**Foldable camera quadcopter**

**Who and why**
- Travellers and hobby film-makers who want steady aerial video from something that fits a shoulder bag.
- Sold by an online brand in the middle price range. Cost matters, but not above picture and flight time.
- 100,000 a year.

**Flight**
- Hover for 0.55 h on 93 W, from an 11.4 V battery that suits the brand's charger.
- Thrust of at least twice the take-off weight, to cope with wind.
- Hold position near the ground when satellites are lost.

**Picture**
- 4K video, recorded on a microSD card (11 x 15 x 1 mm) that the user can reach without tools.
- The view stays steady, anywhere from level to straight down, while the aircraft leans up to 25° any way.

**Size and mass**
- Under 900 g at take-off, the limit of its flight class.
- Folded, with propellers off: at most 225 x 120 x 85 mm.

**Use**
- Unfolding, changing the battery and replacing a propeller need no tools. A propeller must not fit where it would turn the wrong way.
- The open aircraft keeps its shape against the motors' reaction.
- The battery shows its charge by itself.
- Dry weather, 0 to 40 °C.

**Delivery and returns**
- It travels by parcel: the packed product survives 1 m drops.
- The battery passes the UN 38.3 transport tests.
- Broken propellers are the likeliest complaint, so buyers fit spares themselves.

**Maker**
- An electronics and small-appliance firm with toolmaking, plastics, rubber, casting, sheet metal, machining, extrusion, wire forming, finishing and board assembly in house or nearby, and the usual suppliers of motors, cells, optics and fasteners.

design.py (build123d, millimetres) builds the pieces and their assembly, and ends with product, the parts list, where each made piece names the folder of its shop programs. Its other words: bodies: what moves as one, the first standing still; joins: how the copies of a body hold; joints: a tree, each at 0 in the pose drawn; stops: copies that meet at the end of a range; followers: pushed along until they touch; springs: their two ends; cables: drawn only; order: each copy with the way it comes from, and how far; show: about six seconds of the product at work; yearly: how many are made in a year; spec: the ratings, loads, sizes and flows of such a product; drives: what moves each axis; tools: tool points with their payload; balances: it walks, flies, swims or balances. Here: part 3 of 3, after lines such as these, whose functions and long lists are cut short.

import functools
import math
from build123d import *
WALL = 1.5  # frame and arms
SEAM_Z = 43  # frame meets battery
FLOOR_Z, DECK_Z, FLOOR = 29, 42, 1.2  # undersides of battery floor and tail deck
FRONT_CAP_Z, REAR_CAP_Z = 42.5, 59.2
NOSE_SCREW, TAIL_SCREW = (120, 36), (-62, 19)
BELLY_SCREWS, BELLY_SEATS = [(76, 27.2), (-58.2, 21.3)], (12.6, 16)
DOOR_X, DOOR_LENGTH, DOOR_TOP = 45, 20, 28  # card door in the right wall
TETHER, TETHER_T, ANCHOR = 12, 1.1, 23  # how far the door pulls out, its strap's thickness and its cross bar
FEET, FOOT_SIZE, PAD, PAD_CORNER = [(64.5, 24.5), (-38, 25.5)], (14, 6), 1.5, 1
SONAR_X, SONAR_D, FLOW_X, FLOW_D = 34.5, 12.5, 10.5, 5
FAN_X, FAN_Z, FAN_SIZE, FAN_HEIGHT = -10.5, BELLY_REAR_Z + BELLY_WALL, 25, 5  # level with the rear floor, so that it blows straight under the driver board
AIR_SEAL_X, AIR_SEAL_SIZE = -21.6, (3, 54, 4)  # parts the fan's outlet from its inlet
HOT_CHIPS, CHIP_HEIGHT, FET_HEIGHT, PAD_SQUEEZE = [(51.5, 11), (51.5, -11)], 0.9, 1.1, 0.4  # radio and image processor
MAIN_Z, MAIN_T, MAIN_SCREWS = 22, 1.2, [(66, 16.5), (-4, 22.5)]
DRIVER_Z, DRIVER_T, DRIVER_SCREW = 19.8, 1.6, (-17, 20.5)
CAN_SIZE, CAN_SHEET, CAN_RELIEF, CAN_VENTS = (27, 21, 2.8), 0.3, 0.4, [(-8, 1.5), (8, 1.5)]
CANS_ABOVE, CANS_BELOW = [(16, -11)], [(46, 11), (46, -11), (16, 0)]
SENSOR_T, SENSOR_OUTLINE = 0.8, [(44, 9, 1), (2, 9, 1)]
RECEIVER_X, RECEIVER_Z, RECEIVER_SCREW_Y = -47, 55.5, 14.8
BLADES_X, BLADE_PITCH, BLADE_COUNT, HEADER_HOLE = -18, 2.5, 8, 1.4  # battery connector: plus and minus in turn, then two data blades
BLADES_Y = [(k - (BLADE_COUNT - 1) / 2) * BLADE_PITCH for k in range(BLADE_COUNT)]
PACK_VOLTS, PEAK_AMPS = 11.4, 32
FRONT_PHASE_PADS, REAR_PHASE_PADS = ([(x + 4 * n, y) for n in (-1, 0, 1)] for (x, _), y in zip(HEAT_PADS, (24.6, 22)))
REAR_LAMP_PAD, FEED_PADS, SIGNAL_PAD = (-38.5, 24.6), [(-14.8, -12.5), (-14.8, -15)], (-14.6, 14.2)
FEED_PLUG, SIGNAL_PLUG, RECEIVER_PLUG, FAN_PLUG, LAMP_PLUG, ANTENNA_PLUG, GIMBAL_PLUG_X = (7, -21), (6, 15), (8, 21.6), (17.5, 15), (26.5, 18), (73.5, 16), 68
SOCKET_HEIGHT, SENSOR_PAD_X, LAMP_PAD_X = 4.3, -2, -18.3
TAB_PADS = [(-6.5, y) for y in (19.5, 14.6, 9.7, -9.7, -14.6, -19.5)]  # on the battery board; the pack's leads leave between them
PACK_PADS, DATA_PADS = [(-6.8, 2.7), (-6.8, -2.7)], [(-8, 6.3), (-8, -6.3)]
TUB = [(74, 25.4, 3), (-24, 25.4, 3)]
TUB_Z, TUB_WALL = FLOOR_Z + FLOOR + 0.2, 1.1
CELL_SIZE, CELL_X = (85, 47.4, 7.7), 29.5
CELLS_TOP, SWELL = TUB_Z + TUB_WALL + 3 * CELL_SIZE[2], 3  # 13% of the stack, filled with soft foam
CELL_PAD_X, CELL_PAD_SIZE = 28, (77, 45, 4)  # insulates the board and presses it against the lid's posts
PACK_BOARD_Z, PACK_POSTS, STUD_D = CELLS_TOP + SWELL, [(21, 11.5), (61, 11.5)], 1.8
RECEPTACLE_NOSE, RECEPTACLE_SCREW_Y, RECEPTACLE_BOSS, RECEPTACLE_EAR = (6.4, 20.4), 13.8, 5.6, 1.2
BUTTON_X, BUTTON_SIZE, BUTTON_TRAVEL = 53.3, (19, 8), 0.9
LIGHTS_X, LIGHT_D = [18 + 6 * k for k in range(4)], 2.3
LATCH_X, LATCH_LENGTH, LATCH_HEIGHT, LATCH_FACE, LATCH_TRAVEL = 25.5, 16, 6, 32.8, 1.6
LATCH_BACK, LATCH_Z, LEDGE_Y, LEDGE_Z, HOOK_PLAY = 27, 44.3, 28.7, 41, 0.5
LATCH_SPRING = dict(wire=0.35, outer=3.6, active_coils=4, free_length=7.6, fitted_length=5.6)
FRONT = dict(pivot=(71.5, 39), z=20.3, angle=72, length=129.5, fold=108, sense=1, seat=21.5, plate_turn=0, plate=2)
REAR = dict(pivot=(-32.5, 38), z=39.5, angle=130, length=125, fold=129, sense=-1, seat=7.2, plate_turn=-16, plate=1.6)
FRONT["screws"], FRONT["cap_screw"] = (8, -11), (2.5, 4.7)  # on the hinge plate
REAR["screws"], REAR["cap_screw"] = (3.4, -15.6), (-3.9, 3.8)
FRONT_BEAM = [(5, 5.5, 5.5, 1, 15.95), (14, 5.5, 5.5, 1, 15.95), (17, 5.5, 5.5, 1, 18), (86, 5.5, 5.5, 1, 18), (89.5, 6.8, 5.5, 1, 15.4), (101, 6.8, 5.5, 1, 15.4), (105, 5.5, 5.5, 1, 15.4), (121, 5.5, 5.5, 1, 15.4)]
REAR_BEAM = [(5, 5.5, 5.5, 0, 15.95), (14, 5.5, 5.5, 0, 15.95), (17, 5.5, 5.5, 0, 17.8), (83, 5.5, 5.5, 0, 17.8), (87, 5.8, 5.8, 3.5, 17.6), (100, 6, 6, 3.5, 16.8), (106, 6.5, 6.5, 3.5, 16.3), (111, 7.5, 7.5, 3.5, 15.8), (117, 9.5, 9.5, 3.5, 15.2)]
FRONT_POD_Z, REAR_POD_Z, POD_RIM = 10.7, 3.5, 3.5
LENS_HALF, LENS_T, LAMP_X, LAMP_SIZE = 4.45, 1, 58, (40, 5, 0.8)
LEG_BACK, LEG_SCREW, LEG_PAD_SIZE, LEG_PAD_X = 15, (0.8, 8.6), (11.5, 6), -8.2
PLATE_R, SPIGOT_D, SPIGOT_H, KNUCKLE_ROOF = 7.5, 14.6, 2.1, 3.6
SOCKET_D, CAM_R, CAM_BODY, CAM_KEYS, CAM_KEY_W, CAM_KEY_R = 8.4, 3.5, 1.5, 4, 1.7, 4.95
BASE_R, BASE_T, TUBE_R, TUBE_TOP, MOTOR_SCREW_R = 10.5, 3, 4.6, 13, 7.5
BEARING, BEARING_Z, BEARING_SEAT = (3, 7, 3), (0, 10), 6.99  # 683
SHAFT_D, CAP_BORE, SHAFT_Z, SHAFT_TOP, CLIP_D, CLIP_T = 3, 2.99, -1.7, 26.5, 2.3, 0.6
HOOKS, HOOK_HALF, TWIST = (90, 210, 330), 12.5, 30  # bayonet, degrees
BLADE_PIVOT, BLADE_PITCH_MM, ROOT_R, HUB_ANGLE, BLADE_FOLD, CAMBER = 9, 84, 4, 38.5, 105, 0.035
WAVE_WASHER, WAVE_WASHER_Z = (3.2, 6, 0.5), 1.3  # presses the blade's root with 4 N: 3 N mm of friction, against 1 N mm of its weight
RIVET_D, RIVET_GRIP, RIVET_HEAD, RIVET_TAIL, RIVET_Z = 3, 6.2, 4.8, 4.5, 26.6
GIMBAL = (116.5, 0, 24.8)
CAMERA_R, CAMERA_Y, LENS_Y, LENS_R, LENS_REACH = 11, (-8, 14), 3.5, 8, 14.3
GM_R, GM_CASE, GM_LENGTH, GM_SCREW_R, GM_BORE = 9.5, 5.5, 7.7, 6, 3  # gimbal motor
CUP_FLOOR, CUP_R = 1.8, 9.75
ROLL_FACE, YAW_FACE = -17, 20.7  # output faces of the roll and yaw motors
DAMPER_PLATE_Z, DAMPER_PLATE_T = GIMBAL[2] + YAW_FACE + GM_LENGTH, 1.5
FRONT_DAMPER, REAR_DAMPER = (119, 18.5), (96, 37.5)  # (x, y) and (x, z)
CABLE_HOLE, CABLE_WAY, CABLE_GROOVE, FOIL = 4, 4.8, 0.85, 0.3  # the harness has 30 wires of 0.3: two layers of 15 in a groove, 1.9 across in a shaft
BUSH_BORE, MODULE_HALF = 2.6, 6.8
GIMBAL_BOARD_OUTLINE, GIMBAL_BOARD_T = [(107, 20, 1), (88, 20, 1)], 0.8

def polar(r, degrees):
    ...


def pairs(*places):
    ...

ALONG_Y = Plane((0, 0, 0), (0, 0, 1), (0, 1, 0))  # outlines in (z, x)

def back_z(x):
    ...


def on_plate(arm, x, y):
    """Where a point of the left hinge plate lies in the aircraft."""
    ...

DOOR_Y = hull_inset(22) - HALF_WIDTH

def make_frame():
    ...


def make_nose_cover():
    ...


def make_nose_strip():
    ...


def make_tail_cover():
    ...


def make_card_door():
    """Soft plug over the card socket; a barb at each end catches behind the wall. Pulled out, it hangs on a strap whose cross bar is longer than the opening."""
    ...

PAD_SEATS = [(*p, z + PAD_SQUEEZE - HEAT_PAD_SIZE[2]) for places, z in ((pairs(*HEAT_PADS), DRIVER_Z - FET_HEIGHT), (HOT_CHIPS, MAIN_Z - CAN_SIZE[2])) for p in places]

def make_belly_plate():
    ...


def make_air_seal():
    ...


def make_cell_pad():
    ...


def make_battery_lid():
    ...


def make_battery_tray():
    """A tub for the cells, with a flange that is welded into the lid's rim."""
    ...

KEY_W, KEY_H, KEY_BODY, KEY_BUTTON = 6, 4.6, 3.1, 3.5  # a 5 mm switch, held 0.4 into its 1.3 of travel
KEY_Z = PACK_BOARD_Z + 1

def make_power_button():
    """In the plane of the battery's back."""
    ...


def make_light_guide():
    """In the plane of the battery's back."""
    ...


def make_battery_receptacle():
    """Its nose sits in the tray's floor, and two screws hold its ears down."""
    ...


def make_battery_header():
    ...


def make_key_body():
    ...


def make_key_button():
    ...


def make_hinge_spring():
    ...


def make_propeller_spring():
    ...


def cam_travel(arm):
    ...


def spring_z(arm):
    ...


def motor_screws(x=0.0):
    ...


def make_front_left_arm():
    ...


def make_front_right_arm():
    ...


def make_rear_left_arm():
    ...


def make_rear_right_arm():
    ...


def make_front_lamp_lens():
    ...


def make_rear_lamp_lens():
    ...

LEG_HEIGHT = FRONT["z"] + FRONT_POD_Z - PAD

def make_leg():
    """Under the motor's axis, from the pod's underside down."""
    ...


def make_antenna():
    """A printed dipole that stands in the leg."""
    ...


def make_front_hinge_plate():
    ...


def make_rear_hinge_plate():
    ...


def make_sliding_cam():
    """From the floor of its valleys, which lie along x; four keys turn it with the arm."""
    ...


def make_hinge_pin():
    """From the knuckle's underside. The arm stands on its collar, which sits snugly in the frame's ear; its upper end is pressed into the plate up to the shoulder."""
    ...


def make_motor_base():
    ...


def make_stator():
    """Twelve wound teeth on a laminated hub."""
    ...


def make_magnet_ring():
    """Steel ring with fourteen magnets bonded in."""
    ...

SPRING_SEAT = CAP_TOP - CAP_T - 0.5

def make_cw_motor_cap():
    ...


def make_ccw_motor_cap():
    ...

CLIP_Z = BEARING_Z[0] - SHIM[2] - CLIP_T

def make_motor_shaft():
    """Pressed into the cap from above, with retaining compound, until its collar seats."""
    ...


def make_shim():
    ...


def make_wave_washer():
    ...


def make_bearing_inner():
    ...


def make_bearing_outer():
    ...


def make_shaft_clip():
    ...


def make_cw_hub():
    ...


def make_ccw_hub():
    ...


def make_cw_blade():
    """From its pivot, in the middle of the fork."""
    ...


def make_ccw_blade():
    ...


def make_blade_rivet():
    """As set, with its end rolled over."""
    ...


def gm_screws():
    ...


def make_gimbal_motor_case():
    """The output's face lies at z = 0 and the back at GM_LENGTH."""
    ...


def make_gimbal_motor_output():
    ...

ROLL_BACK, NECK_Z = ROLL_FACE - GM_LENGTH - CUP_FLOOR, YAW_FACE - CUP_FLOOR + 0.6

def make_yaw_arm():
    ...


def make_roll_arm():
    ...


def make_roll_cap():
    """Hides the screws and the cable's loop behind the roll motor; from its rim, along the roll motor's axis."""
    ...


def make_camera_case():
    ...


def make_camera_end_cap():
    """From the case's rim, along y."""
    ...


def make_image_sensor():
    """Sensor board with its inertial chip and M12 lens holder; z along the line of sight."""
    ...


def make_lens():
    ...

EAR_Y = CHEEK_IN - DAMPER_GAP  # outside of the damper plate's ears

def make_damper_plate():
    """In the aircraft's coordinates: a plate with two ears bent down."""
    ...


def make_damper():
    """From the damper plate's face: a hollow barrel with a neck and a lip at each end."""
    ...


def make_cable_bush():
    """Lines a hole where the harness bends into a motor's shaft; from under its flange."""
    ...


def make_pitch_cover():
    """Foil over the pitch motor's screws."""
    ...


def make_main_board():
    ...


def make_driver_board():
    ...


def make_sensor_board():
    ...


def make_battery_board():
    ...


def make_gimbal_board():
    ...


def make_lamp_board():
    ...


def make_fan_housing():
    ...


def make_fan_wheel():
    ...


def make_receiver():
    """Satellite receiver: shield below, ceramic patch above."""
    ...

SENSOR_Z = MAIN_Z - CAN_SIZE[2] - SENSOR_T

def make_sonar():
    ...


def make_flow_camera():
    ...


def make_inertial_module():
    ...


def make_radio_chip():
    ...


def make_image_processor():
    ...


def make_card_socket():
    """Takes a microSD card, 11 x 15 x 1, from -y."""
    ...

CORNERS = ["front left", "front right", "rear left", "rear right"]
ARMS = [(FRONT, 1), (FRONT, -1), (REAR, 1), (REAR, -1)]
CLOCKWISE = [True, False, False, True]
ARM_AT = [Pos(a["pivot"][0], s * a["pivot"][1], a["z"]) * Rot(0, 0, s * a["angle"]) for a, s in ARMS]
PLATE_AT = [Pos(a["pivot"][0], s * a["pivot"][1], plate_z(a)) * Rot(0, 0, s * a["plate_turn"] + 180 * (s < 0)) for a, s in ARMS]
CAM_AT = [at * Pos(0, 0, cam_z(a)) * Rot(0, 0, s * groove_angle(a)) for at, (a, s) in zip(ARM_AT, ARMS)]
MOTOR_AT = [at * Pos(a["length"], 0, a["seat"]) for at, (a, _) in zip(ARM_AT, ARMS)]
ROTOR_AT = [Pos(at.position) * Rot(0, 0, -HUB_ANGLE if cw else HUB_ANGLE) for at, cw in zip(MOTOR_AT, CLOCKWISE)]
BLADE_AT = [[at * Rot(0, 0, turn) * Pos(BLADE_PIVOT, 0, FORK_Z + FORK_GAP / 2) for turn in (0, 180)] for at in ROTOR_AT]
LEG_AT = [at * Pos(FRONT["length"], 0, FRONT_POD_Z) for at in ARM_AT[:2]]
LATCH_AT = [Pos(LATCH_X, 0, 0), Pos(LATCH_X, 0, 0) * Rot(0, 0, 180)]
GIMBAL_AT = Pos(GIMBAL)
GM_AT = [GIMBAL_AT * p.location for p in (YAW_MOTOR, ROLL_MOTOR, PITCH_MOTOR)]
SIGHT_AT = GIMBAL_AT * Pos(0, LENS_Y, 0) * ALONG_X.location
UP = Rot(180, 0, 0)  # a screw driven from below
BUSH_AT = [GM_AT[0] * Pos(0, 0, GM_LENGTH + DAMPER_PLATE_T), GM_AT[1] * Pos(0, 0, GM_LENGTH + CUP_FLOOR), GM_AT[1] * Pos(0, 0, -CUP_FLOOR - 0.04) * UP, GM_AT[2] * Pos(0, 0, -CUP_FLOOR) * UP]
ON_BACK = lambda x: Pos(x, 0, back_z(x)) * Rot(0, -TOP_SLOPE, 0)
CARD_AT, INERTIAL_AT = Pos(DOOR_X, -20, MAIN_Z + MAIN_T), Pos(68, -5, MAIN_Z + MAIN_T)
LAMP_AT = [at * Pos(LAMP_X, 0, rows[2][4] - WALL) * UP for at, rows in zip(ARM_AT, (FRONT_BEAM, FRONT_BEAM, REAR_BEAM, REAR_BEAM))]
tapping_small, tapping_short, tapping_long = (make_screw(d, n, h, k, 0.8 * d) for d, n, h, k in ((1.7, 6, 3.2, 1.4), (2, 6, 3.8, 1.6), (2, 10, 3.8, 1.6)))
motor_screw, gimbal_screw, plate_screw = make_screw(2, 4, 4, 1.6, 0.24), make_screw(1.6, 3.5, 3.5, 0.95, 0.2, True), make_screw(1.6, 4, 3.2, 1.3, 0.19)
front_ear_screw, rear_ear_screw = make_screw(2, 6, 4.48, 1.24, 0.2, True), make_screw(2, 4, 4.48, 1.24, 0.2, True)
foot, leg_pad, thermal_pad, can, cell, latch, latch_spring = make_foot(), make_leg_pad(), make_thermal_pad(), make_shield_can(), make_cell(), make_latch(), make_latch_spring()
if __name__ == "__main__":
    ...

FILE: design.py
    front_plate, rear_plate, cam, hinge_spring, pin = make_front_hinge_plate(), make_rear_hinge_plate(), make_sliding_cam(), make_hinge_spring(), make_hinge_pin()
    front_lens, rear_lens_, lamp, leg, antenna = make_front_lamp_lens(), make_rear_lamp_lens(), make_lamp_board(), make_leg(), make_antenna()
    base, stator, magnets, shaft, inner, outer, clip = make_motor_base(), make_stator(), make_magnet_ring(), make_motor_shaft(), make_bearing_inner(), make_bearing_outer(), make_shaft_clip()
    cw_cap, ccw_cap, cw_hub, ccw_hub, cw_blade, ccw_blade = make_cw_motor_cap(), make_ccw_motor_cap(), make_cw_hub(), make_ccw_hub(), make_cw_blade(), make_ccw_blade()
    rivet, prop_spring, gm_case, gm_output, damper = make_blade_rivet(), make_propeller_spring(), make_gimbal_motor_case(), make_gimbal_motor_output(), make_damper()
    bush, shim, wave_washer = make_cable_bush(), make_shim(), make_wave_washer()
    assembly = Compound(children=[
        Pos() * make_frame(),  # Frame-1
        Pos() * make_nose_cover(),  # Nose cover-1
        Pos() * make_nose_strip(),  # Nose strip-1
        Pos() * make_tail_cover(),  # Tail cover-1
        Pos() * make_card_door(),  # Card door-1
        Pos() * make_belly_plate(),  # Belly plate-1
        *[Pos(*p, 0) * foot for p in pairs(*FEET)],  # Foot
        *[Pos(*p) * thermal_pad for p in PAD_SEATS],  # Thermal pad
        *[Pos(*p, MAIN_Z - CAN_SIZE[2] + CAN_SHEET) * thermal_pad for p in HOT_CHIPS],  # Thermal pad
        Pos(FAN_X, 0, FAN_Z) * make_fan_housing(),  # Fan housing-1
        Pos(FAN_X, 0, FAN_Z) * make_fan_wheel(),  # Fan wheel-1
        Pos(AIR_SEAL_X, 0, FAN_Z + FAN_HEIGHT) * make_air_seal(),  # Air seal-1
        Pos(0, 0, MAIN_Z) * make_main_board(),  # Main board-1
        *[Pos(*p, MAIN_Z + MAIN_T) * can for p in CANS_ABOVE],  # Shield can
        *[Pos(*p, MAIN_Z) * UP * can for p in CANS_BELOW],  # Shield can
        Pos(*HOT_CHIPS[0], MAIN_Z) * UP * make_radio_chip(),  # Radio chip-1
        Pos(*HOT_CHIPS[1], MAIN_Z) * UP * make_image_processor(),  # Image processor-1
        CARD_AT * make_card_socket(),  # Card socket-1
        INERTIAL_AT * make_inertial_module(),  # Inertial module-1
        Pos(0, 0, SENSOR_Z) * make_sensor_board(),  # Sensor board-1
        Pos(SONAR_X, 0, SENSOR_Z) * make_sonar(),  # Ultrasonic ranger-1
        Pos(FLOW_X, 0, SENSOR_Z) * make_flow_camera(),  # Downward camera-1
        Pos(0, 0, DRIVER_Z) * make_driver_board(),  # Driver board-1
        Pos(BLADES_X, 0, DRIVER_Z + DRIVER_T) * make_battery_header(),  # Battery header-1
        Pos(RECEIVER_X, 0, RECEIVER_Z) * make_receiver(),  # Satellite receiver-1
        Pos() * make_battery_tray(),  # Battery tray-1
        Pos() * make_battery_lid(),  # Battery lid-1
        *[Pos(CELL_X, 0, TUB_Z + TUB_WALL + k * CELL_SIZE[2]) * cell for k in range(3)],  # Cell
        Pos(CELL_PAD_X, 0, CELLS_TOP) * make_cell_pad(),  # Cell pad-1
        Pos(0, 0, PACK_BOARD_Z) * make_battery_board(),  # Battery board-1
        Pos(BLADES_X, 0, TUB_Z + TUB_WALL) * make_battery_receptacle(),  # Battery receptacle-1
        Pos(BUTTON_X, 0, KEY_Z) * make_key_body(),  # Switch body-1
        Pos(BUTTON_X, 0, KEY_Z) * make_key_button(),  # Switch plunger-1
        ON_BACK(BUTTON_X) * make_power_button(),  # Power button-1
        ON_BACK(LIGHTS_X[0]) * make_light_guide(),  # Light guide-1
        *[at * latch for at in LATCH_AT],  # Latch
        *[at * Pos(0, TUB[0][1], LATCH_Z + LATCH_HEIGHT / 2) * Rot(-90, 0, 0) * latch_spring for at in LATCH_AT],  # Latch spring
        ARM_AT[0] * make_front_left_arm(),  # Front left arm-1
        ARM_AT[1] * make_front_right_arm(),  # Front right arm-1
        ARM_AT[2] * make_rear_left_arm(),  # Rear left arm-1
        ARM_AT[3] * make_rear_right_arm(),  # Rear right arm-1
        *[at * front_lens for at in ARM_AT[:2]],  # Front lamp lens
        *[at * rear_lens_ for at in ARM_AT[2:]],  # Rear lamp lens
        *[at * lamp for at in LAMP_AT],  # Lamp board
        *[at * leg for at in LEG_AT],  # Leg
        *[at * Pos(LEG_PAD_X, 0, -LEG_HEIGHT - PAD) * leg_pad for at in LEG_AT],  # Leg pad
        *[at * Pos(LEG_PAD_X, 0, 1.15 - LEG_HEIGHT) * antenna for at in LEG_AT],  # Antenna
        *[at * front_plate for at in PLATE_AT[:2]],  # Front hinge plate
        *[at * rear_plate for at in PLATE_AT[2:]],  # Rear hinge plate
        *[at * pin for at in ARM_AT],  # Hinge pin
        *[at * cam for at in CAM_AT],  # Sliding cam
        *[at * Pos(0, 0, spring_z(a)) * hinge_spring for at, (a, _) in zip(ARM_AT, ARMS)],  # Hinge spring
        *[at * base for at in MOTOR_AT],  # Motor base
        *[at * stator for at in MOTOR_AT],  # Stator
        *[at * Pos(0, 0, z) * outer for at in MOTOR_AT for z in BEARING_Z],  # Bearing outer ring
        *[at * Pos(0, 0, z) * inner for at in ROTOR_AT for z in BEARING_Z],  # Bearing inner ring
        *[at * magnets for at in ROTOR_AT],  # Magnet ring
        *[at * shaft for at in ROTOR_AT],  # Motor shaft
        *[at * Pos(0, 0, z) * shim for at in ROTOR_AT for z in (CLIP_Z + CLIP_T, TUBE_TOP)],  # Shim
        *[at * Pos(0, 0, CLIP_Z) * clip for at in ROTOR_AT],  # Shaft clip
        *[ROTOR_AT[k] * cw_cap for k in (0, 3)],  # CW motor cap
        *[ROTOR_AT[k] * ccw_cap for k in (1, 2)],  # CCW motor cap
        *[at * Pos(0, 0, SPRING_SEAT) * prop_spring for at in ROTOR_AT],  # Propeller spring
        *[ROTOR_AT[k] * cw_hub for k in (0, 3)],  # CW hub
        *[ROTOR_AT[k] * ccw_hub for k in (1, 2)],  # CCW hub
        *[at * cw_blade for k in (0, 3) for at in BLADE_AT[k]],  # CW blade
        *[at * ccw_blade for k in (1, 2) for at in BLADE_AT[k]],  # CCW blade
        *[at * Pos(0, 0, WAVE_WASHER_Z) * wave_washer for both_blades in BLADE_AT for at in both_blades],  # Wave washer
        *[at * Pos(x, 0, RIVET_Z) * rivet for at in ROTOR_AT for x in (BLADE_PIVOT, -BLADE_PIVOT)],  # Blade rivet
        Pos() * make_damper_plate(),  # Damper plate-1
        *[Pos(*p, DAMPER_PLATE_Z + DAMPER_PLATE_T) * damper for p in pairs(FRONT_DAMPER)],  # Damper
        *[Pos(REAR_DAMPER[0], s * EAR_Y, REAR_DAMPER[1]) * Rot(-90 * s, 0, 0) * damper for s in (1, -1)],  # Damper
        Pos(0, 0, DAMPER_PLATE_Z + DAMPER_PLATE_T) * make_gimbal_board(),  # Gimbal board-1
        *[at * gm_case for at in GM_AT],  # Gimbal motor case
        *[at * gm_output for at in GM_AT],  # Gimbal motor output
        GIMBAL_AT * make_yaw_arm(),  # Yaw arm-1
        GM_AT[1] * Pos(0, 0, GM_LENGTH + CUP_FLOOR) * make_roll_cap(),  # Roll cap-1
        GIMBAL_AT * make_roll_arm(),  # Roll arm-1
        GM_AT[2] * Pos(0, 0, GM_LENGTH + CUP_FLOOR) * make_pitch_cover(),  # Pitch cover-1
        *[at * bush for at in BUSH_AT],  # Cable bush
        GIMBAL_AT * make_camera_case(),  # Camera case-1
        GIMBAL_AT * Pos(0, CAMERA_Y[1], 0) * ALONG_Y.location * make_camera_end_cap(),  # Camera end cap-1
        SIGHT_AT * make_image_sensor(),  # Image sensor-1
        SIGHT_AT * make_lens(),  # Lens-1
        *[GM_AT[0] * Pos(*p, GM_LENGTH + DAMPER_PLATE_T) * plate_screw for p in gm_screws()],  # Yaw motor screw
        *[at * Pos(*p, 0.05 - CUP_FLOOR) * UP * gimbal_screw for at in GM_AT for p in gm_screws()],  # Gimbal screw
        *[at * Pos(*p, GM_LENGTH + CUP_FLOOR - 0.05) * gimbal_screw for at in GM_AT[1:] for p in gm_screws()],  # Gimbal screw
        *[at * Pos(*p, -WALL) * UP * motor_screw for at in MOTOR_AT for p in motor_screws()],  # Motor screw
        *[at * Pos(*p, -1.2) * UP * tapping_small for at in LEG_AT for p in pairs(LEG_SCREW)],  # Leg screw
        *[at * Pos(s * a["screws"][0], a["screws"][1], 1) * tapping_small for at, (a, _) in zip(PLATE_AT, ARMS) for s in (1, -1)],  # Hinge screw
        *[Pos(*p, MAIN_Z) * UP * tapping_small for p in pairs(*MAIN_SCREWS)],  # Board screw
        *[Pos(*p, DRIVER_Z) * UP * tapping_small for p in pairs(DRIVER_SCREW)],  # Board screw
        *[Pos(*p, RECEIVER_Z + 1) * tapping_small for p in pairs((RECEIVER_X, RECEIVER_SCREW_Y))],  # Board screw
        *[Pos(*p, TUB_Z + TUB_WALL + RECEPTACLE_BOSS + RECEPTACLE_EAR) * tapping_small for p in pairs((BLADES_X, RECEPTACLE_SCREW_Y))],  # Receptacle screw
        *[Pos(*p, 49.2) * UP * tapping_short for p in pairs(NOSE_SCREW)],  # Cover screw
        *[Pos(*p, 58.3) * tapping_short for p in pairs(TAIL_SCREW)],  # Cover screw
        *[Pos(*p, z) * UP * tapping_long for place, z in zip(BELLY_SCREWS, BELLY_SEATS) for p in pairs(place)],  # Belly screw
        *[Pos(*p, FRONT_CAP_Z - 0.07) * front_ear_screw for p in pairs(on_plate(FRONT, *FRONT["cap_screw"]))],  # Front ear screw
        *[Pos(*p, REAR_CAP_Z - 0.07) * rear_ear_screw for p in pairs(on_plate(REAR, *REAR["cap_screw"]))],  # Rear ear screw
    ])


# ---------------------------------------------------------------- Product
def folder(name):
    return name.lower().replace(" ", "_")


def made(material, finish, *names, **more):
    return {name: {"folder": folder(name), "material": material, "finish": finish, **more} for name in names}


def bought(name, material, finish, grams, **more):
    return {"bought": name, "material": material, "finish": finish, "grams": grams, **more}


def thread(male, d, pitch, start, end):
    return {"male": male, "d": d, "pitch": pitch, "from": list(start), "to": list(end)}


def copies(name, *numbers):
    return [f"{name}-{n}" for n in numbers]


def each(name, per, k):
    """The copies of a piece that belong to corner k."""
    return copies(name, *range(per * k + 1, per * k + per + 1))


def handed(name, k):
    """Piece name and place in its numbering of a propeller part at corner k."""
    return f"{'CW' if CLOCKWISE[k] else 'CCW'} {name}", k // 2


def one(name, k):
    return f"{name}-{k + 1}"


def paired(name, k):
    return f"{'Front' if k < 2 else 'Rear'} {name}-{k % 2 + 1}"


def point(place, x=0.0, y=0.0, z=0.0):
    return [round(v, 3) for v in (place * Pos(x, y, z)).position]


def put(what, way, travel):
    return {"put": [what] if isinstance(what, str) else what, "from": [round(v, 4) for v in way], "travel": travel}


def cable(d, colour, route, first=None, last=None):
    """A lead through (body, point); at each point it heads the way of its neighbours."""
    at = [Vector(p) for _, p in route]
    steps = [(b - a).normalized() * (1 / (b - a).length ** 0.5) for a, b in zip(at, at[1:])]
    ways = [Vector(first) if first else steps[0], *(a + b for a, b in zip(steps, steps[1:])), Vector(last) if last else steps[-1]]
    return {"d": d, "finish": f"{colour} rubber", "through": [[body, [round(v, 2) for v in p], [round(v, 3) for v in w.normalized()]] for (body, _), p, w in zip(route, at, ways)]}


def on(body, *points):
    return [(body, p) for p in points]


def in_gimbal(body, *points):
    return on(body, *(point(GIMBAL_AT, *p) for p in points))


def arm_lead(k, d, colour, start, lane, height, rest, first):
    """From a place in the arm, along its channel, round the hinge's socket and on through the frame; given for the left side."""
    (arm, s), sense = ARMS[k], ARMS[k][0]["sense"]
    turn = (40, 75, 110, 142) if arm is FRONT else (-40, -75, -110, -145, -178)
    leave = [(-7.5, 1.3, height)] if arm is FRONT else [(*polar(7.7, 153), height)]
    local = [*start, (26, lane, height + 3.5), (13, sense * 1.2, height + 2.2), (8.6, sense * 2.1, height + 1.7), *((*polar(6.85, a), height + 1.1 * (abs(a) < 50) + 0.4 * (abs(a) == 75)) for a in turn), *leave]
    route = on(f"{CORNERS[k]} arm", *(point(ARM_AT[k], x, s * y, z) for x, y, z in local)) + on("frame", *((x, s * y, z) for x, y, z in rest))
    return cable(d, colour, route, Vector(first).rotate(Axis.Z, s * arm["angle"]), (0, 0, math.copysign(1, rest[-1][2] - rest[-2][2])))


DRIVER_TOP, MAIN_TOP, SOCKET_Z = DRIVER_Z + DRIVER_T, MAIN_Z + MAIN_T, MAIN_Z - SOCKET_HEIGHT
SLACK = [(69.2, 28), (67, 23.2), (61.8, 22.2)]  # a free bow inside the front hinge takes the 13 mm that unwind as the arm folds; the rear leads bow in the tail


def arm_cables(k):
    arm = ARMS[k][0]
    end, seat, z0, leads = arm["length"], arm["seat"], arm["z"], []
    roof = (FRONT_BEAM if arm is FRONT else REAR_BEAM)[2][4] - WALL - LAMP_SIZE[2]
    lamp = [(LAMP_X + LAMP_PAD_X, 0, roof), (34, 0, roof - 3.6)]
    for n, colour in enumerate(("red", "yellow", "black")):
        lane, height = 1.5 * (n - 1), 0.9 + 1.4 * n
        if arm is FRONT:
            start = [(end - 8.1, lane, seat + 4.1), (end - 8.2, lane, seat - 3), (end - 10.5, lane, 13.2), (end - 17, lane, 9), (end - 32, lane, 7.5)]
            (x, y), run, high = FRONT_PHASE_PADS[n], 28.2 - 1.4 * n, FLOOR_Z - 1.6
            rest = [*((*p, z0 + height + rise) for p, rise in zip(SLACK, (0, 1, 2.4 - 0.5 * n))), (56, run - 1, high - 0.4), (46, run, high), (-2, run, high), (x + 8, (run + y) / 2 + 0.5, high - 0.3 * n), (x + 2, y, 25.6), (x, y, DRIVER_TOP)]
            leads.append(arm_lead(k, 1.3, colour, start, lane, height, rest, (0, 0, -1)))
        else:
            start = [(end - 7.4, lane, seat + 4.1), (end - 10.6, lane, seat + 1.3), (end - 16, lane, seat + 0.4), (end - 45, lane, 7.5)]
            x, y = REAR_PHASE_PADS[n]
            rest = [(-33.6, 27.9, z0 + height - 0.6 - 0.2 * n), (-36.6, 25.2 - 0.4 * n, 38 + 0.9 * n), ((x - 39) / 2, y + 1, 31), (x, y, DRIVER_TOP)]
            leads.append(arm_lead(k, 1.3, colour, start, lane, height, rest, (-0.5, 0, -1)))
    if arm is FRONT:
        rest = [*((*p, z) for p, z in zip(SLACK, (z0 + 4.9, z0 + 3.6, 21))), (54, 23.8, 20.2), (35, 23.8, 20), (30, 21.5, 15.5), (LAMP_PLUG[0] + 0.8, LAMP_PLUG[1] + 0.8, 14.5), (*LAMP_PLUG, SOCKET_Z)]
        leads.append(arm_lead(k, 0.8, "white", lamp, 0, 4.9, rest, (0, 0, -1)))
        start = [(end + LEG_PAD_X, 0, FRONT_POD_Z + 20.15 - LEG_HEIGHT), (end - 10.5, 0.5, 6), (end - 17, 2.9, 6.2), (end - 32, 2.9, 9.5)]
        rest = [(*SLACK[0], z0 + 5.8), (68.6, 23.6, 24.6), (69.6, 21.6, 21), (71.8, 18.2, 18.8), (*ANTENNA_PLUG, MAIN_Z - 1.3)]
        leads.append(arm_lead(k, 0.8, "black", start, 2.6, 5.8, rest, (0, 0, 1)))
    else:
        leads.append(arm_lead(k, 0.8, "white", lamp, 0, 4.9, [(-33, 28.2, z0 + 4.2), (-34, 26.4, 40), (-35, 25.5, 30), (*REAR_LAMP_PAD, DRIVER_TOP)], (0, 0, -1)))
    return leads


DOWN, RISE, AHEAD, ASTERN, LEFT, RIGHT = (0, 0, -1), (0, 0, 1), (1, 0, 0), (-1, 0, 0), (0, 1, 0), (0, -1, 0)
GX, _, GZ = GIMBAL
PLATE_TOP = DAMPER_PLATE_Z + DAMPER_PLATE_T
ARM_NAMES = [f"{corner.capitalize()} arm-1" for corner in CORNERS]
CAPS, HUBS = ([one(*handed(name, k)) for k in range(4)] for name in ("motor cap", "hub"))
BLADES = [each(handed("blade", k)[0], 2, k // 2) for k in range(4)]
GIMBAL_AXES = [("yaw", "frame", "yaw arm", RISE, [-25, 25]), ("roll", "yaw arm", "roll arm", AHEAD, [-35, 35]), ("pitch", "roll arm", "camera", LEFT, [-40, 125])]


def stowed(k):
    """The rotor turned across its arm, with both blades folded back along it."""
    arm, s = ARMS[k]
    turn = (s * (arm["angle"] + 20 * arm["sense"]) + 90 - (-HUB_ANGLE if CLOCKWISE[k] else HUB_ANGLE) + 180) % 360 - 180
    return {f"{CORNERS[k]} rotor": turn, f"{CORNERS[k]} blade 1": 90, f"{CORNERS[k]} blade 2": -90}


bodies = {"frame": ["Frame-1"]}
joins, joints, stops, followers, springs, drives, order, cables = [], [], [], [], [], [], [{"put": ["Frame-1"]}], []
for k, corner in enumerate(CORNERS):
    (arm, s), front, name = ARMS[k], k < 2, ARM_NAMES[k]
    base_, stator_, magnets_, shaft_, clip_, cam_, pin_, lamp_ = (one(n, k) for n in ("Motor base", "Stator", "Magnet ring", "Motor shaft", "Shaft clip", "Sliding cam", "Hinge pin", "Lamp board"))
    outers, inners, rivets, screws = each("Bearing outer ring", 2, k), each("Bearing inner ring", 2, k), each("Blade rivet", 2, k), each("Motor screw", 3, k)
    plate_, lens_, spring_ = paired("hinge plate", k), paired("lamp lens", k), one("Hinge spring", k)
    shims, washers, prop_spring_, open_side = each("Shim", 2, k), each("Wave washer", 2, k), one("Propeller spring", k), -Vector(*polar(1, -HUB_ANGLE if CLOCKWISE[k] else HUB_ANGLE))
    bodies[f"{corner} arm"] = [name, lens_, lamp_, base_, stator_, spring_, *outers, *screws, *([one("Leg", k), one("Leg pad", k), one("Antenna", k), *each("Leg screw", 2, k)] if front else [])]
    bodies[f"{corner} cam"] = [cam_]
    bodies[f"{corner} rotor"] = [CAPS[k], magnets_, shaft_, clip_, *inners, *shims, prop_spring_, HUBS[k], *washers, *rivets]
    joins += [[lens_, name, "glue"], [lamp_, name, "glue"], [stator_, base_, "glue"], [magnets_, CAPS[k], "glue"], [shaft_, CAPS[k], "press"], [prop_spring_, shaft_, "press"], [pin_, plate_, "press"]]
    joins += [*([ring, base_, "press"] for ring in outers), *([r, HUBS[k], "stake"] for r in rivets)]
    joins += [[ring, shaft_, "press"] for ring in inners]  # a light push fit; cap, shims and clip hold the rings endwise
    joins.append([HUBS[k], CAPS[k], "snap"])  # a bayonet: pressed down and turned, the hub's lugs rise into pockets on its spring; nothing bends
    first = {**stowed(k), **({**stowed(k + 2), f"{CORNERS[k + 2]} fold": REAR["fold"]} if front else {})}
    joints += [{"name": f"{corner} fold", "type": "hinge", "on": "frame", "moves": f"{corner} arm", "at": point(ARM_AT[k]), "axis": [0, 0, s * arm["sense"]], "range": [0, arm["fold"]], "after": first, "holds_by": [cam_, plate_]},
               {"name": f"{corner} cam", "type": "slide", "on": f"{corner} arm", "moves": f"{corner} cam", "at": point(CAM_AT[k]), "axis": RISE, "range": [round(-cam_travel(arm) - 0.1, 2), 0.1]},
               {"name": f"{corner} rotor", "type": "hinge", "on": f"{corner} arm", "moves": f"{corner} rotor", "at": point(MOTOR_AT[k]), "axis": RISE}]
    stops += [{"joint": f"{corner} fold", "at": 0, "between": [name, "Frame-1"]}, {"joint": f"{corner} fold", "at": arm["fold"], "between": [name, "Frame-1" if front else "Nose cover-1"]}]
    followers.append({"joint": f"{corner} cam", "between": [cam_, plate_], "toward": 1})
    springs.append({"copy": spring_, "from": [f"{corner} arm", point(ARM_AT[k], z=spring_z(arm))], "to": [f"{corner} cam", point(CAM_AT[k], z=-CAM_BODY)]})
    drives.append({"joint": f"{corner} rotor", "by": [stator_, magnets_], "rated": 0.05, "peak": 0.075, "speed": 54000})  # 9.5 mN m an ampere, 8 A from the driver; 5.2 N of thrust at full speed
    for n, blade in enumerate(BLADES[k]):
        joint = f"{corner} blade {n + 1}"
        bodies[joint] = [blade]
        joints.append({"name": joint, "type": "hinge", "on": f"{corner} rotor", "moves": joint, "at": point(BLADE_AT[k][n]), "axis": RISE, "range": [-BLADE_FOLD, BLADE_FOLD], "holds_by": [washers[n], blade]})
    # The bell goes in while a tube through the base's open seat backs the upper inner ring; the lower bearing follows, pressed on both rings at once
    steps = [{"put": [name]},
             {"group": f"{corner} motor", "steps": [{"put": [base_]}, put([outers[1], inners[1]], RISE, 8), put(stator_, RISE, 15),
                                                    {"group": f"{corner} bell", "steps": [{"put": [CAPS[k]]}, put(shaft_, RISE, 25), put(prop_spring_, RISE, 14), put(shims[1], DOWN, 18), put(magnets_, DOWN, 22)]},
                                                    put(f"@{corner} bell", RISE, 20), put([outers[0], inners[0]], DOWN, 8), put(shims[0], DOWN, 5), put(clip_, open_side, 15)]},
             put(f"@{corner} motor", RISE, 15), put(screws, DOWN, 25), put(lamp_, DOWN, 22), put(lens_, DOWN, 10)]
    if front:
        joins += [[one("Leg pad", k), one("Leg", k), "glue"], [one("Antenna", k), one("Leg", k), "glue"]]
        steps += [{"group": f"{corner} leg", "steps": [{"put": [one("Leg", k)]}, put(one("Antenna", k), RISE, 32), put(one("Leg pad", k), DOWN, 5)]}, put(f"@{corner} leg", DOWN, 15), put(each("Leg screw", 2, k), DOWN, 35)]
    order += [{"group": f"{corner} arm", "steps": [*steps, put(spring_, RISE, 20), put(cam_, RISE, 12), put(plate_, RISE, 10), put(pin_, DOWN, 22)]},
              put(f"@{corner} arm", RISE, 50), put(each("Hinge screw", 2, k), RISE, 30)]
    cables += arm_cables(k)

order += [
    # The driver board comes with its two leads to the main board; the arms' wires are soldered from below. Every plug goes in from below, before the belly plate
    {"group": "driver", "steps": [{"put": ["Driver board-1"]}, put("Battery header-1", RISE, 10)]}, put("@driver", DOWN, 30), put(copies("Board screw", 5, 6), DOWN, 12),
    {"group": "main", "steps": [{"put": ["Main board-1"]}, put(["Shield can-1", "Card socket-1", "Inertial module-1"], RISE, 10), put(["Radio chip-1", "Image processor-1"], DOWN, 10),
                                *({"group": f"can {n}", "steps": [{"put": [f"Shield can-{n}"]}, put(f"Thermal pad-{n + 5}", RISE, 5)]} for n in (2, 3)), put("@can 2", DOWN, 10), put("@can 3", DOWN, 10), put("Shield can-4", DOWN, 10),
                                {"group": "sensors", "steps": [{"put": ["Sensor board-1"]}, put(["Ultrasonic ranger-1", "Downward camera-1"], DOWN, 10)]}, put("@sensors", DOWN, 10)]},
    put("@main", DOWN, 20), put(copies("Board screw", 1, 2, 3, 4), DOWN, 15),
    {"group": "gimbal", "steps": [
        {"put": ["Damper plate-1"]}, put(["Gimbal board-1", "Cable bush-1"], RISE, 5), put(["Gimbal motor case-1", "Gimbal motor output-1"], DOWN, 25), put(copies("Yaw motor screw", 1, 2, 3), RISE, 8),
        put("Yaw arm-1", DOWN, 20), put(copies("Gimbal screw", 1, 2, 3), DOWN, 35), put(["Gimbal motor case-2", "Gimbal motor output-2"], AHEAD, 40), put([*copies("Gimbal screw", 10, 11, 12), "Cable bush-2"], ASTERN, 8),
        put("Roll cap-1", ASTERN, 8), put("Roll arm-1", AHEAD, 35), put([*copies("Gimbal screw", 4, 5, 6), "Cable bush-3"], AHEAD, 35), put(["Gimbal motor case-3", "Gimbal motor output-3"], LEFT, 45),
        put(copies("Gimbal screw", 13, 14, 15), RIGHT, 15), put("Pitch cover-1", RIGHT, 15), put("Camera case-1", LEFT, 40), put([*copies("Gimbal screw", 7, 8, 9), "Cable bush-4"], LEFT, 40), put("Image sensor-1", LEFT, 35), put("Lens-1", AHEAD, 20), put("Camera end cap-1", LEFT, 15)]},
    put("@gimbal", DOWN, 45), put(copies("Damper", 1, 2), RISE, 12), put("Damper-3", LEFT, 15), put("Damper-4", RIGHT, 15),
    put("Satellite receiver-1", RISE, 12), put(copies("Board screw", 7, 8), RISE, 10),
    put("Tail cover-1", RISE, 12), put([*copies("Cover screw", 3, 4), *copies("Rear ear screw", 1, 2)], RISE, 14),
    put("Nose cover-1", RISE, 30), put(copies("Cover screw", 1, 2), DOWN, 15), put(copies("Front ear screw", 1, 2), RISE, 25), put("Nose strip-1", AHEAD, 6),
    {"group": "belly", "steps": [{"put": ["Belly plate-1"]}, put(copies("Foot", 1, 2, 3, 4), DOWN, 5), put(copies("Thermal pad", *range(1, 7)), RISE, 8), put(["Fan housing-1", "Fan wheel-1"], RISE, 15), put("Air seal-1", RISE, 8)]},
    put("Card door-1", DOWN, 15), put("@belly", DOWN, 16), put(copies("Belly screw", 1, 2, 3, 4), DOWN, 25),

    # Tabs and leads are soldered on top of the battery board while the pack is open; then it is turned over into the lid, and welded
    {"group": "battery", "steps": [
        {"put": ["Battery tray-1"]}, put("Battery receptacle-1", RISE, 25), put(copies("Receptacle screw", 1, 2), RISE, 20), put("Cell-1", RISE, 25), put("Cell-2", RISE, 15), put("Cell-3", RISE, 10), put("Cell pad-1", RISE, 10),
        {"group": "pack board", "steps": [{"put": ["Battery board-1"]}, put(["Switch body-1", "Switch plunger-1"], RISE, 5)]}, put("@pack board", RISE, 10),
        *(step for n, way in ((1, RIGHT), (2, LEFT)) for step in ({"group": f"latch {n}", "steps": [{"put": [f"Latch-{n}"]}, put(f"Latch spring-{n}", way, 8)]}, put(f"@latch {n}", RISE, 28))),
        {"group": "lid", "steps": [{"put": ["Battery lid-1"]}, put(["Light guide-1", "Power button-1"], DOWN, 25)]}, put("@lid", RISE, 25)]},
    put("@battery", RISE, 40),  # the well's rim pushes both latches in on the way
]
for k, corner in enumerate(CORNERS):
    ways = [Vector(point(at, 1)) - Vector(point(at)) for at in BLADE_AT[k]]
    blades = [step for n, washer in enumerate(each("Wave washer", 2, k))
              for step in ({"group": f"{corner} blade {n + 1}", "steps": [{"put": [BLADES[k][n]]}, put(washer, RISE, 5)]}, put(f"@{corner} blade {n + 1}", ways[n], 12))]
    order += [{"group": f"{corner} propeller", "steps": [{"put": [HUBS[k]]}, *blades, put(each("Blade rivet", 2, k), RISE, 12)]},
              {**put(f"@{corner} propeller", RISE, 15), "turn": {"at": point(MOTOR_AT[k]), "axis": RISE, "angle": -TWIST if CLOCKWISE[k] else TWIST}}]

bodies |= {
    "yaw arm": ["Yaw arm-1", "Roll cap-1", "Cable bush-2", "Gimbal motor output-1", "Gimbal motor case-2", *copies("Gimbal screw", 1, 2, 3, 10, 11, 12)],
    "roll arm": ["Roll arm-1", "Pitch cover-1", "Cable bush-3", "Gimbal motor output-2", "Gimbal motor case-3", *copies("Gimbal screw", 4, 5, 6, 13, 14, 15)],
    "camera": ["Camera case-1", "Camera end cap-1", "Cable bush-4", "Image sensor-1", "Lens-1", "Gimbal motor output-3", *copies("Gimbal screw", 7, 8, 9)],
    "battery": ["Battery tray-1", "Battery lid-1", *copies("Cell", 1, 2, 3), "Cell pad-1", "Battery board-1", "Battery receptacle-1", *copies("Receptacle screw", 1, 2), "Switch body-1", "Light guide-1", *copies("Latch spring", 1, 2)],
    "left latch": ["Latch-1"], "right latch": ["Latch-2"], "button": ["Power button-1"], "switch": ["Switch plunger-1"], "fan": ["Fan wheel-1"], "card door": ["Card door-1"],
}
joints += [{"name": name, "type": "hinge", "on": parent, "moves": child, "at": GIMBAL, "axis": axis, "range": span} for name, parent, child, axis, span in GIMBAL_AXES]
drives += [{"joint": axis[0], "by": [one("Gimbal motor case", n), one("Gimbal motor output", n)], "rated": 0.005, "peak": 0.01, "speed": 100} for n, axis in enumerate(GIMBAL_AXES)]
joints += [
    {"name": "battery", "type": "slide", "on": "frame", "moves": "battery", "at": [CELL_X, 0, SEAM_Z], "axis": RISE, "range": [0, 35], "comes_out": True, "after": {"left latch": LATCH_TRAVEL, "right latch": LATCH_TRAVEL}, "holds_by": ["Latch-1", "Frame-1"]},
    {"name": "button", "type": "slide", "on": "battery", "moves": "button", "at": [BUTTON_X, 0, back_z(BUTTON_X)], "axis": DOWN, "range": [0, BUTTON_TRAVEL], "holds_by": "hand"},  # the switch's own spring returns it
    {"name": "switch", "type": "slide", "on": "battery", "moves": "switch", "at": [BUTTON_X, 0, KEY_Z + KEY_H], "axis": DOWN, "range": [0, BUTTON_TRAVEL]},
    {"name": "card door", "type": "slide", "on": "frame", "moves": "card door", "at": [DOOR_X, DOOR_Y, MAIN_Z], "axis": RIGHT, "range": [0, TETHER], "slack": True, "holds_by": ["Card door-1", "Frame-1"]},
    {"name": "fan", "type": "hinge", "on": "frame", "moves": "fan", "at": [FAN_X, 0, FAN_Z], "axis": RISE},
]
followers.append({"joint": "switch", "between": ["Switch plunger-1", "Power button-1"], "toward": -1})
drives.append({"joint": "fan", "by": ["Fan housing-1", "Fan wheel-1"], "rated": 0.0002, "peak": 0.0004, "speed": 60000})
stops += [{"joint": joint, "at": at, "between": [piece, "Frame-1"]} for joint, at, piece in (("battery", 0, "Battery lid-1"), ("card door", 0, "Card door-1"), ("card door", TETHER, "Card door-1"))]
for n, (name, s) in enumerate((("left latch", 1), ("right latch", -1))):
    z = LATCH_Z + LATCH_HEIGHT / 2
    joints.append({"name": name, "type": "slide", "on": "battery", "moves": name, "at": [LATCH_X, s * LATCH_FACE, z], "axis": [0, -s, 0], "range": [0, LATCH_TRAVEL]})
    stops += [{"joint": name, "at": 0, "between": [one("Latch", n), "Battery lid-1"]}, {"joint": name, "at": LATCH_TRAVEL, "between": [one("Latch", n), "Battery tray-1"]}]
    springs.append({"copy": one("Latch spring", n), "from": ["battery", [LATCH_X, s * TUB[0][1], z]], "to": [name, [LATCH_X, s * (TUB[0][1] + LATCH_SPRING["fitted_length"]), z]]})
joins += [
    ["Nose strip-1", "Nose cover-1", "glue"], ["Fan housing-1", "Belly plate-1", "glue"], *([pad, "Belly plate-1", "glue"] for pad in copies("Foot", 1, 2, 3, 4) + copies("Thermal pad", *range(1, 7))),
    ["Air seal-1", "Belly plate-1", "glue"], ["Thermal pad-7", "Shield can-2", "glue"], ["Thermal pad-8", "Shield can-3", "glue"],
    *([part, "Main board-1", "solder"] for part in [*copies("Shield can", 1, 2, 3, 4), "Card socket-1", "Radio chip-1", "Image processor-1"]), ["Inertial module-1", "Main board-1", "glue"], ["Sensor board-1", "Shield can-4", "glue"],
    ["Ultrasonic ranger-1", "Sensor board-1", "solder"], ["Downward camera-1", "Sensor board-1", "solder"], ["Battery header-1", "Driver board-1", "solder"],
    ["Battery lid-1", "Battery tray-1", "weld"], ["Cell-1", "Battery tray-1", "glue"], ["Cell-2", "Cell-1", "glue"], ["Cell-3", "Cell-2", "glue"], ["Cell pad-1", "Cell-3", "glue"],
    ["Battery board-1", "Cell pad-1", "glue"], ["Switch body-1", "Battery board-1", "solder"], ["Light guide-1", "Battery lid-1", "glue"],
    ["Gimbal board-1", "Damper plate-1", "glue"], ["Roll cap-1", "Yaw arm-1", "glue"], ["Camera end cap-1", "Camera case-1", "glue"], ["Lens-1", "Camera case-1", "glue"], ["Image sensor-1", "Camera case-1", "glue"],
    ["Pitch cover-1", "Roll arm-1", "glue"], *([one("Cable bush", n), wall, "glue"] for n, wall in enumerate(("Damper plate-1", "Yaw arm-1", "Roll arm-1", "Camera case-1"))),
    *([rubber, other, "snap"] for rubber in copies("Damper", 1, 2, 3, 4) for other in ("Damper plate-1", "Frame-1")),
]

# Supply rails, all from the three cells (11.4 V, 4.5 Ah):
#   pack 11.4 V, 8 A in hover and 32 A at most: cell tabs, battery board (40 A fuse, protection, thermistor, power button), two leads a pole, receptacle, blade header, driver board.
#   The four leads run as a star quad and the blades take turns, so that their fields cancel at the compass.
#   Two more blades carry charge, cell voltages, current and temperature to the flight controller, which also measures the pack's voltage itself.
#   Each rotor: one controller, six transistors and a shunt on the driver board, which limit it to 8 A; three 1.3 mm phase wires through its arm; sensorless, no brake.
#   11.4 V, 1.5 A through a 3 A fuse to the main board by a two-pole plug; throttles, lamp return and battery data by an eight-pole plug.
#   5 V, 2 A, made on the main board: fan (its third wire reports its speed), satellite receiver, gimbal board and camera. 3.3 V, 2 A: controller, radio, inertial module, card and sensor board (ultrasonic ranger, downward camera). 1.1 V, 3 A: image processor.
#   The front lamps and the rear lamps each have a 0.25 A fuse of their own, and are switched by the main board.
#   Gimbal board: a 24-way flat cable from the main board; three motor drivers; one micro-coaxial harness through the hollow shafts reaches the motors, their Hall sensors and the camera module
#   Each leg's antenna has a coaxial lead to the radio. There is no stop button: the power button switches the pack's output off, which cuts every drive.
CELL_END, RECEPTACLE_TOP, GROOVE = CELL_X - CELL_SIZE[0] / 2, TUB_Z + TUB_WALL + 8, CABLE_GROOVE / 2
ROLL_FRONT, PITCH_BACK = ROLL_FACE + CUP_FLOOR, CAMERA_Y[0] - GM_LENGTH
cables += [
    *(cable(0.3, "grey", on("battery", (CELL_END, y, z), (CELL_END - 1.1, y, z + 1.5), (CELL_END - 1.1, y, PACK_BOARD_Z + 0.6), (x - 3, y, KEY_Z + 0.4), (x, y, KEY_Z + 0.1)), ASTERN, AHEAD)
      for n, (x, y) in enumerate(TAB_PADS) for z in [CELLS_TOP - (n // 2 + 0.5) * CELL_SIZE[2]]),
    *(cable(2.2, colour, on("battery", (x, y + s * v, KEY_Z + 1.1), (-10.5, y + s * v, KEY_Z + 1.15), (BLADES_X + u, 1.15 * s * way, 51), (BLADES_X + u, 1.15 * s * way, RECEPTACLE_TOP)), ASTERN, DOWN)
      for colour, s, (x, y) in zip(("red", "black"), (1, -1), PACK_PADS) for v, way in ((1.15, 1), (-1.15, -1)) for u in [1.15 * way]),
    *(cable(0.8, "white", on("battery", (x, y, KEY_Z + 0.5), (-12, y, KEY_Z + 0.4), (BLADES_X - 2.5, y, 51), (BLADES_X - 2.5, pole, RECEPTACLE_TOP)), ASTERN, DOWN) for (x, y), pole in zip(DATA_PADS, BLADES_Y[:-3:-1])),
    *(cable(1, colour, on("frame", (x, y, DRIVER_Z), (x + 2, y - 1.5, 16), (-3, y - 3.5, 13), (FEED_PLUG[0] + u - 2.5, FEED_PLUG[1], 12.4), (FEED_PLUG[0] + u, FEED_PLUG[1], MAIN_Z - 6)), DOWN, RISE)
      for colour, u, (x, y) in zip(("red", "black"), (1, -1), FEED_PADS)),
    cable(0.6, "orange", on("frame", (*SIGNAL_PAD, DRIVER_TOP + 0.3), (-11.5, 14.6, DRIVER_TOP), (-9, 15.4, 18.5), (-1, 15.6, 15), (SIGNAL_PLUG[0] - 1.5, SIGNAL_PLUG[1], 14.6), (*SIGNAL_PLUG, SOCKET_Z)), AHEAD, RISE),
    cable(1, "grey", on("frame", (-37, 0, RECEIVER_Z - 0.1), (-37, 0, 40), (-34, 8, 28.5), (-24, 14.5, 26), (-14, 16.5, 24.8), (-10.3, 18, 21), (-6, 19.5, 16.5), (RECEIVER_PLUG[0] - 3, RECEIVER_PLUG[1], 14), (*RECEIVER_PLUG, SOCKET_Z)), DOWN, RISE),
    cable(0.8, "red", on("frame", (FAN_X + FAN_SIZE / 2, 10, FAN_Z + 2), (8, 11.5, 12.6), (FAN_PLUG[0] - 2, FAN_PLUG[1] - 1, 13.6), (*FAN_PLUG, SOCKET_Z)), AHEAD, RISE),
    cable(0.3, "orange", on("frame", (SENSOR_OUTLINE[1][0] + 1.6, 0, SENSOR_Z - 0.1), (0, 0, SENSOR_Z + 0.2), (SENSOR_PAD_X, 0, MAIN_Z)), ASTERN, RISE),
    *(cable(0.3, colour, on("frame", *((x, y, z) for x, z in ((GIMBAL_BOARD_OUTLINE[1][0] + 1.4, PLATE_TOP + GIMBAL_BOARD_T + 0.15), (86, PLATE_TOP + 0.6), (81.5, 51.5), (78.3, 42), (78.4, 30), (78.9, MAIN_Z + 0.5),
                                                             (77.5, MAIN_Z - 1.6), (GIMBAL_PLUG_X + 4.4, MAIN_Z - 1)))), ASTERN, ASTERN) for colour, y in (("red", 5), ("black", -5))),
    cable(0.6, "black", on("frame", (GIMBAL_BOARD_OUTLINE[0][0], 14, PLATE_TOP + 1.1), (GX - 6, 5, PLATE_TOP + 2.4), (GX - 2.2, 0.8, PLATE_TOP + 2.2), (GX - 0.5, 0, PLATE_TOP - 0.2), (GX - 0.5, 0, GZ + YAW_FACE + 3)), AHEAD, DOWN),
    cable(0.6, "black", on("frame", (GIMBAL_BOARD_OUTLINE[0][0], 0, PLATE_TOP + 1.1), (GX - 2.2, -0.6, PLATE_TOP + 2.4), (GX + 0.4, 0, PLATE_TOP - 0.2))
          + in_gimbal("yaw arm", (0.7, 0, YAW_FACE + 2.5), (-0.2, 0, YAW_FACE + 0.1), (-2.2, 0, YAW_FACE - GROOVE), (-5, 0, YAW_FACE - GROOVE), (-9.2, 0, YAW_FACE - GROOVE), (-13.3, 0, NECK_Z + 2.65), (ROLL_BACK + 4.4, 0, NECK_Z + 2.7),
                      (ROLL_BACK + 0.7, 0, NECK_Z + 1.6), (ROLL_BACK - 0.1, 0, 16), (ROLL_BACK - 0.5, 0, 11), (ROLL_BACK - 1, 0, 7.5), (ROLL_BACK - 2.3, 0, 2), (ROLL_BACK - 0.1, 0, 0))
          + in_gimbal("roll arm", (ROLL_FACE - 0.2, 0.3, 0), (ROLL_FRONT + 0.4, 0, 0), (ROLL_FRONT + 1.7, -2.2, 0), (ROLL_FRONT + 1.9, -6, 0), (-12.4, -11.5, 0), (-10.8, PITCH_BACK + 0.6, 0), (-9, PITCH_BACK - GROOVE, 0),
                      (-6, PITCH_BACK - GROOVE, 0), (-2.2, PITCH_BACK - GROOVE, 0), (0, PITCH_BACK + 1.7, 0))
          + in_gimbal("camera", (0, CAMERA_Y[0], 0), (0, LENS_Y - MODULE_HALF, 0)), AHEAD, LEFT),
]

WHITE, GREY, SILVER = "#f2f2f2 plastic", "#b4b4b4 plastic", "#c8c8c8 paint"
SPIN = {f"{corner} rotor": -1 if cw else 1 for corner, cw in zip(CORNERS, CLOCKWISE)}
PARKED = {joint: angle for k in range(4) for joint, angle in stowed(k).items()}
GIMBAL_MOTOR = "brushless gimbal motor 19 x 7.7, hollow shaft, with bearings and Hall angle sensors, 5 V 0.5 A"
ROTOR_MOTOR = "frameless brushless outrunner motor 2007, 12 slots, 14 poles, 1000 rpm/V, 11.4 V 10 A"  # its limit; it takes 2 A in hover, and the rotor's wash cools it
BLOWER, KEY = "blower fan 25 x 25 x 5 with brushless motor, 5 V 0.4 W", "tactile switch 6 x 6 x 5, surface mount, 1.3 mm travel, 1.6 N"
product = {
    "name": "Folding camera quadcopter",
    "yearly": 100000,
    "pieces": {
        **made("PC-ABS", WHITE, "Frame", "Nose cover", "Tail cover", "Leg"),
        **made("PC-ABS V0", WHITE, "Battery tray", "Battery lid"),
        **made("foam", "dark grey foam", "Cell pad", "Air seal"),
        **made("PA6-GF30", WHITE, "Front left arm", "Front right arm", "Rear left arm", "Rear right arm"),
        **made("PA6-GF30", GREY, "CW hub", "CCW hub", "CW blade", "CCW blade"),
        **made("PC", "black plastic", "Nose strip"),
        **made("PC", "#e4e6e8 plastic", "Front lamp lens", "Rear lamp lens"),
        **made("PC", "#ffffff plastic", "Light guide"),
        **made("PC", GREY, "Power button"),
        **made("PC-ABS", "#c8c8c8 plastic", "Roll cap", "Camera end cap"),
        **made("PC", "#c8c8c8 plastic", "Pitch cover"),
        **made("acetal (POM)", "#a0a0a0 plastic", "Latch"),
        **made("TPU", WHITE, "Card door"),
        **made("silicone", "#d8d8d8 rubber", "Damper"),
        **made("TPE", "black rubber", "Cable bush"),
        **made("silicone", "#9db8e8 rubber", "Thermal pad"),
        **made("rubber EPDM", "#9a9a9a rubber", "Foot", "Leg pad"),
        **made("aluminium A380", SILVER, "Belly plate", "Yaw arm", "Roll arm", "Camera case"),
        **made("aluminium A380", "aluminium", "Motor base", "CW motor cap", "CCW motor cap"),
        **made("aluminium 5052-H32", "aluminium", "Damper plate"),
        **made("nickel silver", "nickel", "Shield can"),
        **made("stainless steel 420", "stainless steel", "Sliding cam", "Hinge pin", "Motor shaft"),
        **{f"{end} hinge plate": made("stainless steel 420", "stainless steel", f"{end} hinge plate", threads=[thread(False, 2, 0.4, (s * a["cap_screw"][0], a["cap_screw"][1], a["plate"]), (s * a["cap_screw"][0], a["cap_screw"][1], -SPIGOT_H)) for s in (1, -1)])[f"{end} hinge plate"]
           for end, a in (("Front", FRONT), ("Rear", REAR))},
        **made("spring steel", "steel", "Hinge spring", "Latch spring", "Propeller spring"),
        **made("FR4", "green plastic", "Main board", "Driver board", "Sensor board", "Battery board", "Gimbal board", "Lamp board"),
        "Stator": bought(ROTOR_MOTOR, "copper on silicon steel", "copper", 13),
        "Magnet ring": bought(ROTOR_MOTOR, "steel", "#a8aaac paint", 7.2),
        "Bearing inner ring": {"bought": "BEARING 683"},
        "Bearing outer ring": {"bought": "BEARING 683"},
        "Shaft clip": {"bought": "DIN6799 2.3"},
        "Shim": bought("shim washer 3 x 4.5 x 0.3", "stainless steel", "stainless steel", 0.02),
        "Wave washer": bought("wave spring washer 3.2 x 6 x 0.1, 0.7 free, 4 N at 0.4", "stainless steel", "stainless steel", 0.016, flexible=True),
        "Blade rivet": bought("semi-tubular rivet 3 x 8, dimpled oval head, steel, grips 6.2", "steel", "blackened steel", 0.48, set=True),
        "Gimbal motor case": bought(GIMBAL_MOTOR, "aluminium", "aluminium", 5, threads=[thread(False, 1.6, 0.35, (*p, GM_LENGTH), (*p, GM_LENGTH - 3.4)) for p in gm_screws()]),
        "Gimbal motor output": bought(GIMBAL_MOTOR, "aluminium", "chrome", 3, threads=[thread(False, 1.6, 0.35, (*p, 0), (*p, GM_LENGTH - GM_CASE - 0.05)) for p in gm_screws()]),
        "Image sensor": bought("camera module, 1/2.3 inch 12 MP sensor with inertial chip and M12 lens holder, 5 V 0.5 W", "FR4", "black plastic", 2.5, threads=[thread(False, 12, 0.5, (0, 0, 3), (0, 0, -2))]),
        "Lens": bought("camera lens 4.73 mm f/2.2, M12 mount", "glass", "black plastic", 4.5, threads=[thread(True, 12, 0.5, (0, 0, 6), (0, 0, -1.5))]),
        "Cell": bought("lithium polymer pouch cell 774785, 3.8 V 4.5 Ah 10 C", "aluminium foil", "aluminium", 76),
        "Battery receptacle": bought("battery blade receptacle with mounting ears, 8 poles, 40 A", "PA6", "black plastic", 3),
        "Battery header": bought("battery blade header, 8 poles, 40 A", "PA6", "black plastic", 3.5),
        "Switch body": bought(KEY, "pa6", "black plastic", 0.25),
        "Switch plunger": bought(KEY, "pom", "grey plastic", 0.025),
        "Fan housing": bought(BLOWER, "PBT", "black plastic", 3),
        "Fan wheel": bought(BLOWER, "PBT", "black plastic", 1),
        "Satellite receiver": bought("GPS and GLONASS receiver module with patch antenna and compass, 5 V 0.2 W", "ceramic", "#c8b48c plastic", 11),
        "Antenna": bought("printed dipole antenna 5.8 GHz", "FR4", "black plastic", 0.4),
        "Ultrasonic ranger": bought("ultrasonic transducer 12 mm, 40 kHz", "aluminium", "black plastic", 2),
        "Downward camera": bought("optical flow camera module 8 x 8 with its own processor", "PC", "black plastic", 0.8),
        "Inertial module": bought("inertial module with barometer on a soft mount, 3.3 V", "FR4", "black plastic", 3),
        "Radio chip": bought("5.8 GHz control and video transceiver chip, QFN-64, 3.3 V 2 W", "epoxy", "black plastic", 0.2),
        "Image processor": bought("4K image processor chip with stacked memory, BGA-256, 1.1 V 2.3 W", "epoxy", "black plastic", 0.4),
        "Card socket": bought("microSD card socket", "stainless steel", "stainless steel", 0.5),
        "Gimbal screw": bought("countersunk screw M1.6 x 3.5, cross recess, with locking patch", "steel", "zinc steel", 0.07, threads=[thread(True, 1.6, 0.35, (0, 0, -0.95), (0, 0, -3.5))]),
        "Yaw motor screw": {"bought": "ISO7045 M1.6x4"},  # these four kinds go in with thread locker
        "Motor screw": {"bought": "ISO7045 M2x4"},
        "Front ear screw": {"bought": "ISO10642 M2x6", "finish": "#909090 paint"},
        "Rear ear screw": {"bought": "ISO10642 M2x4", "finish": "#909090 paint"},
        **{name: {"bought": "TAPPING 1.7x6"} for name in ("Leg screw", "Hinge screw", "Board screw", "Receptacle screw")},
        "Cover screw": {"bought": "TAPPING 2x6", "finish": "blackened steel"},
        "Belly screw": {"bought": "TAPPING 2x10"},
    },
    "bodies": bodies, "joins": joins, "joints": joints, "stops": stops, "followers": followers, "springs": springs, "drives": drives, "cables": cables, "order": order,
    "tools": [{"on": "Lens-1", "at": [GX + LENS_REACH, LENS_Y, GZ], "payload_kg": 0}],
    "balances": True,
    "show": [
        {"move": {**{joint: 720 * way for joint, way in SPIN.items()}, "pitch": 90, "fan": 1440}, "seconds": 1.5, "steady": True},
        {"move": {**{joint: 1440 * way for joint, way in SPIN.items()}, "pitch": 20, "yaw": 22, "roll": 25, "fan": 2880}, "seconds": 1.2, "steady": True},
        {"move": {**{joint: 2160 * way for joint, way in SPIN.items()}, "pitch": 0, "yaw": -22, "roll": -25, "fan": 4320}, "seconds": 1.2, "steady": True},
        {"move": {**{joint: angle + 2160 * SPIN.get(joint, 0) for joint, angle in PARKED.items()}, "yaw": 0, "roll": 0}, "seconds": 0.9},
        {"move": {f"{corner} fold": REAR["fold"] for corner in CORNERS[2:]}, "seconds": 0.9},
        {"move": {f"{corner} fold": FRONT["fold"] for corner in CORNERS[:2]}, "seconds": 0.9},
    ],
    "spec": {"grams": 790, "volts": PACK_VOLTS, "watts": 93, "run_hours": 0.5},
}
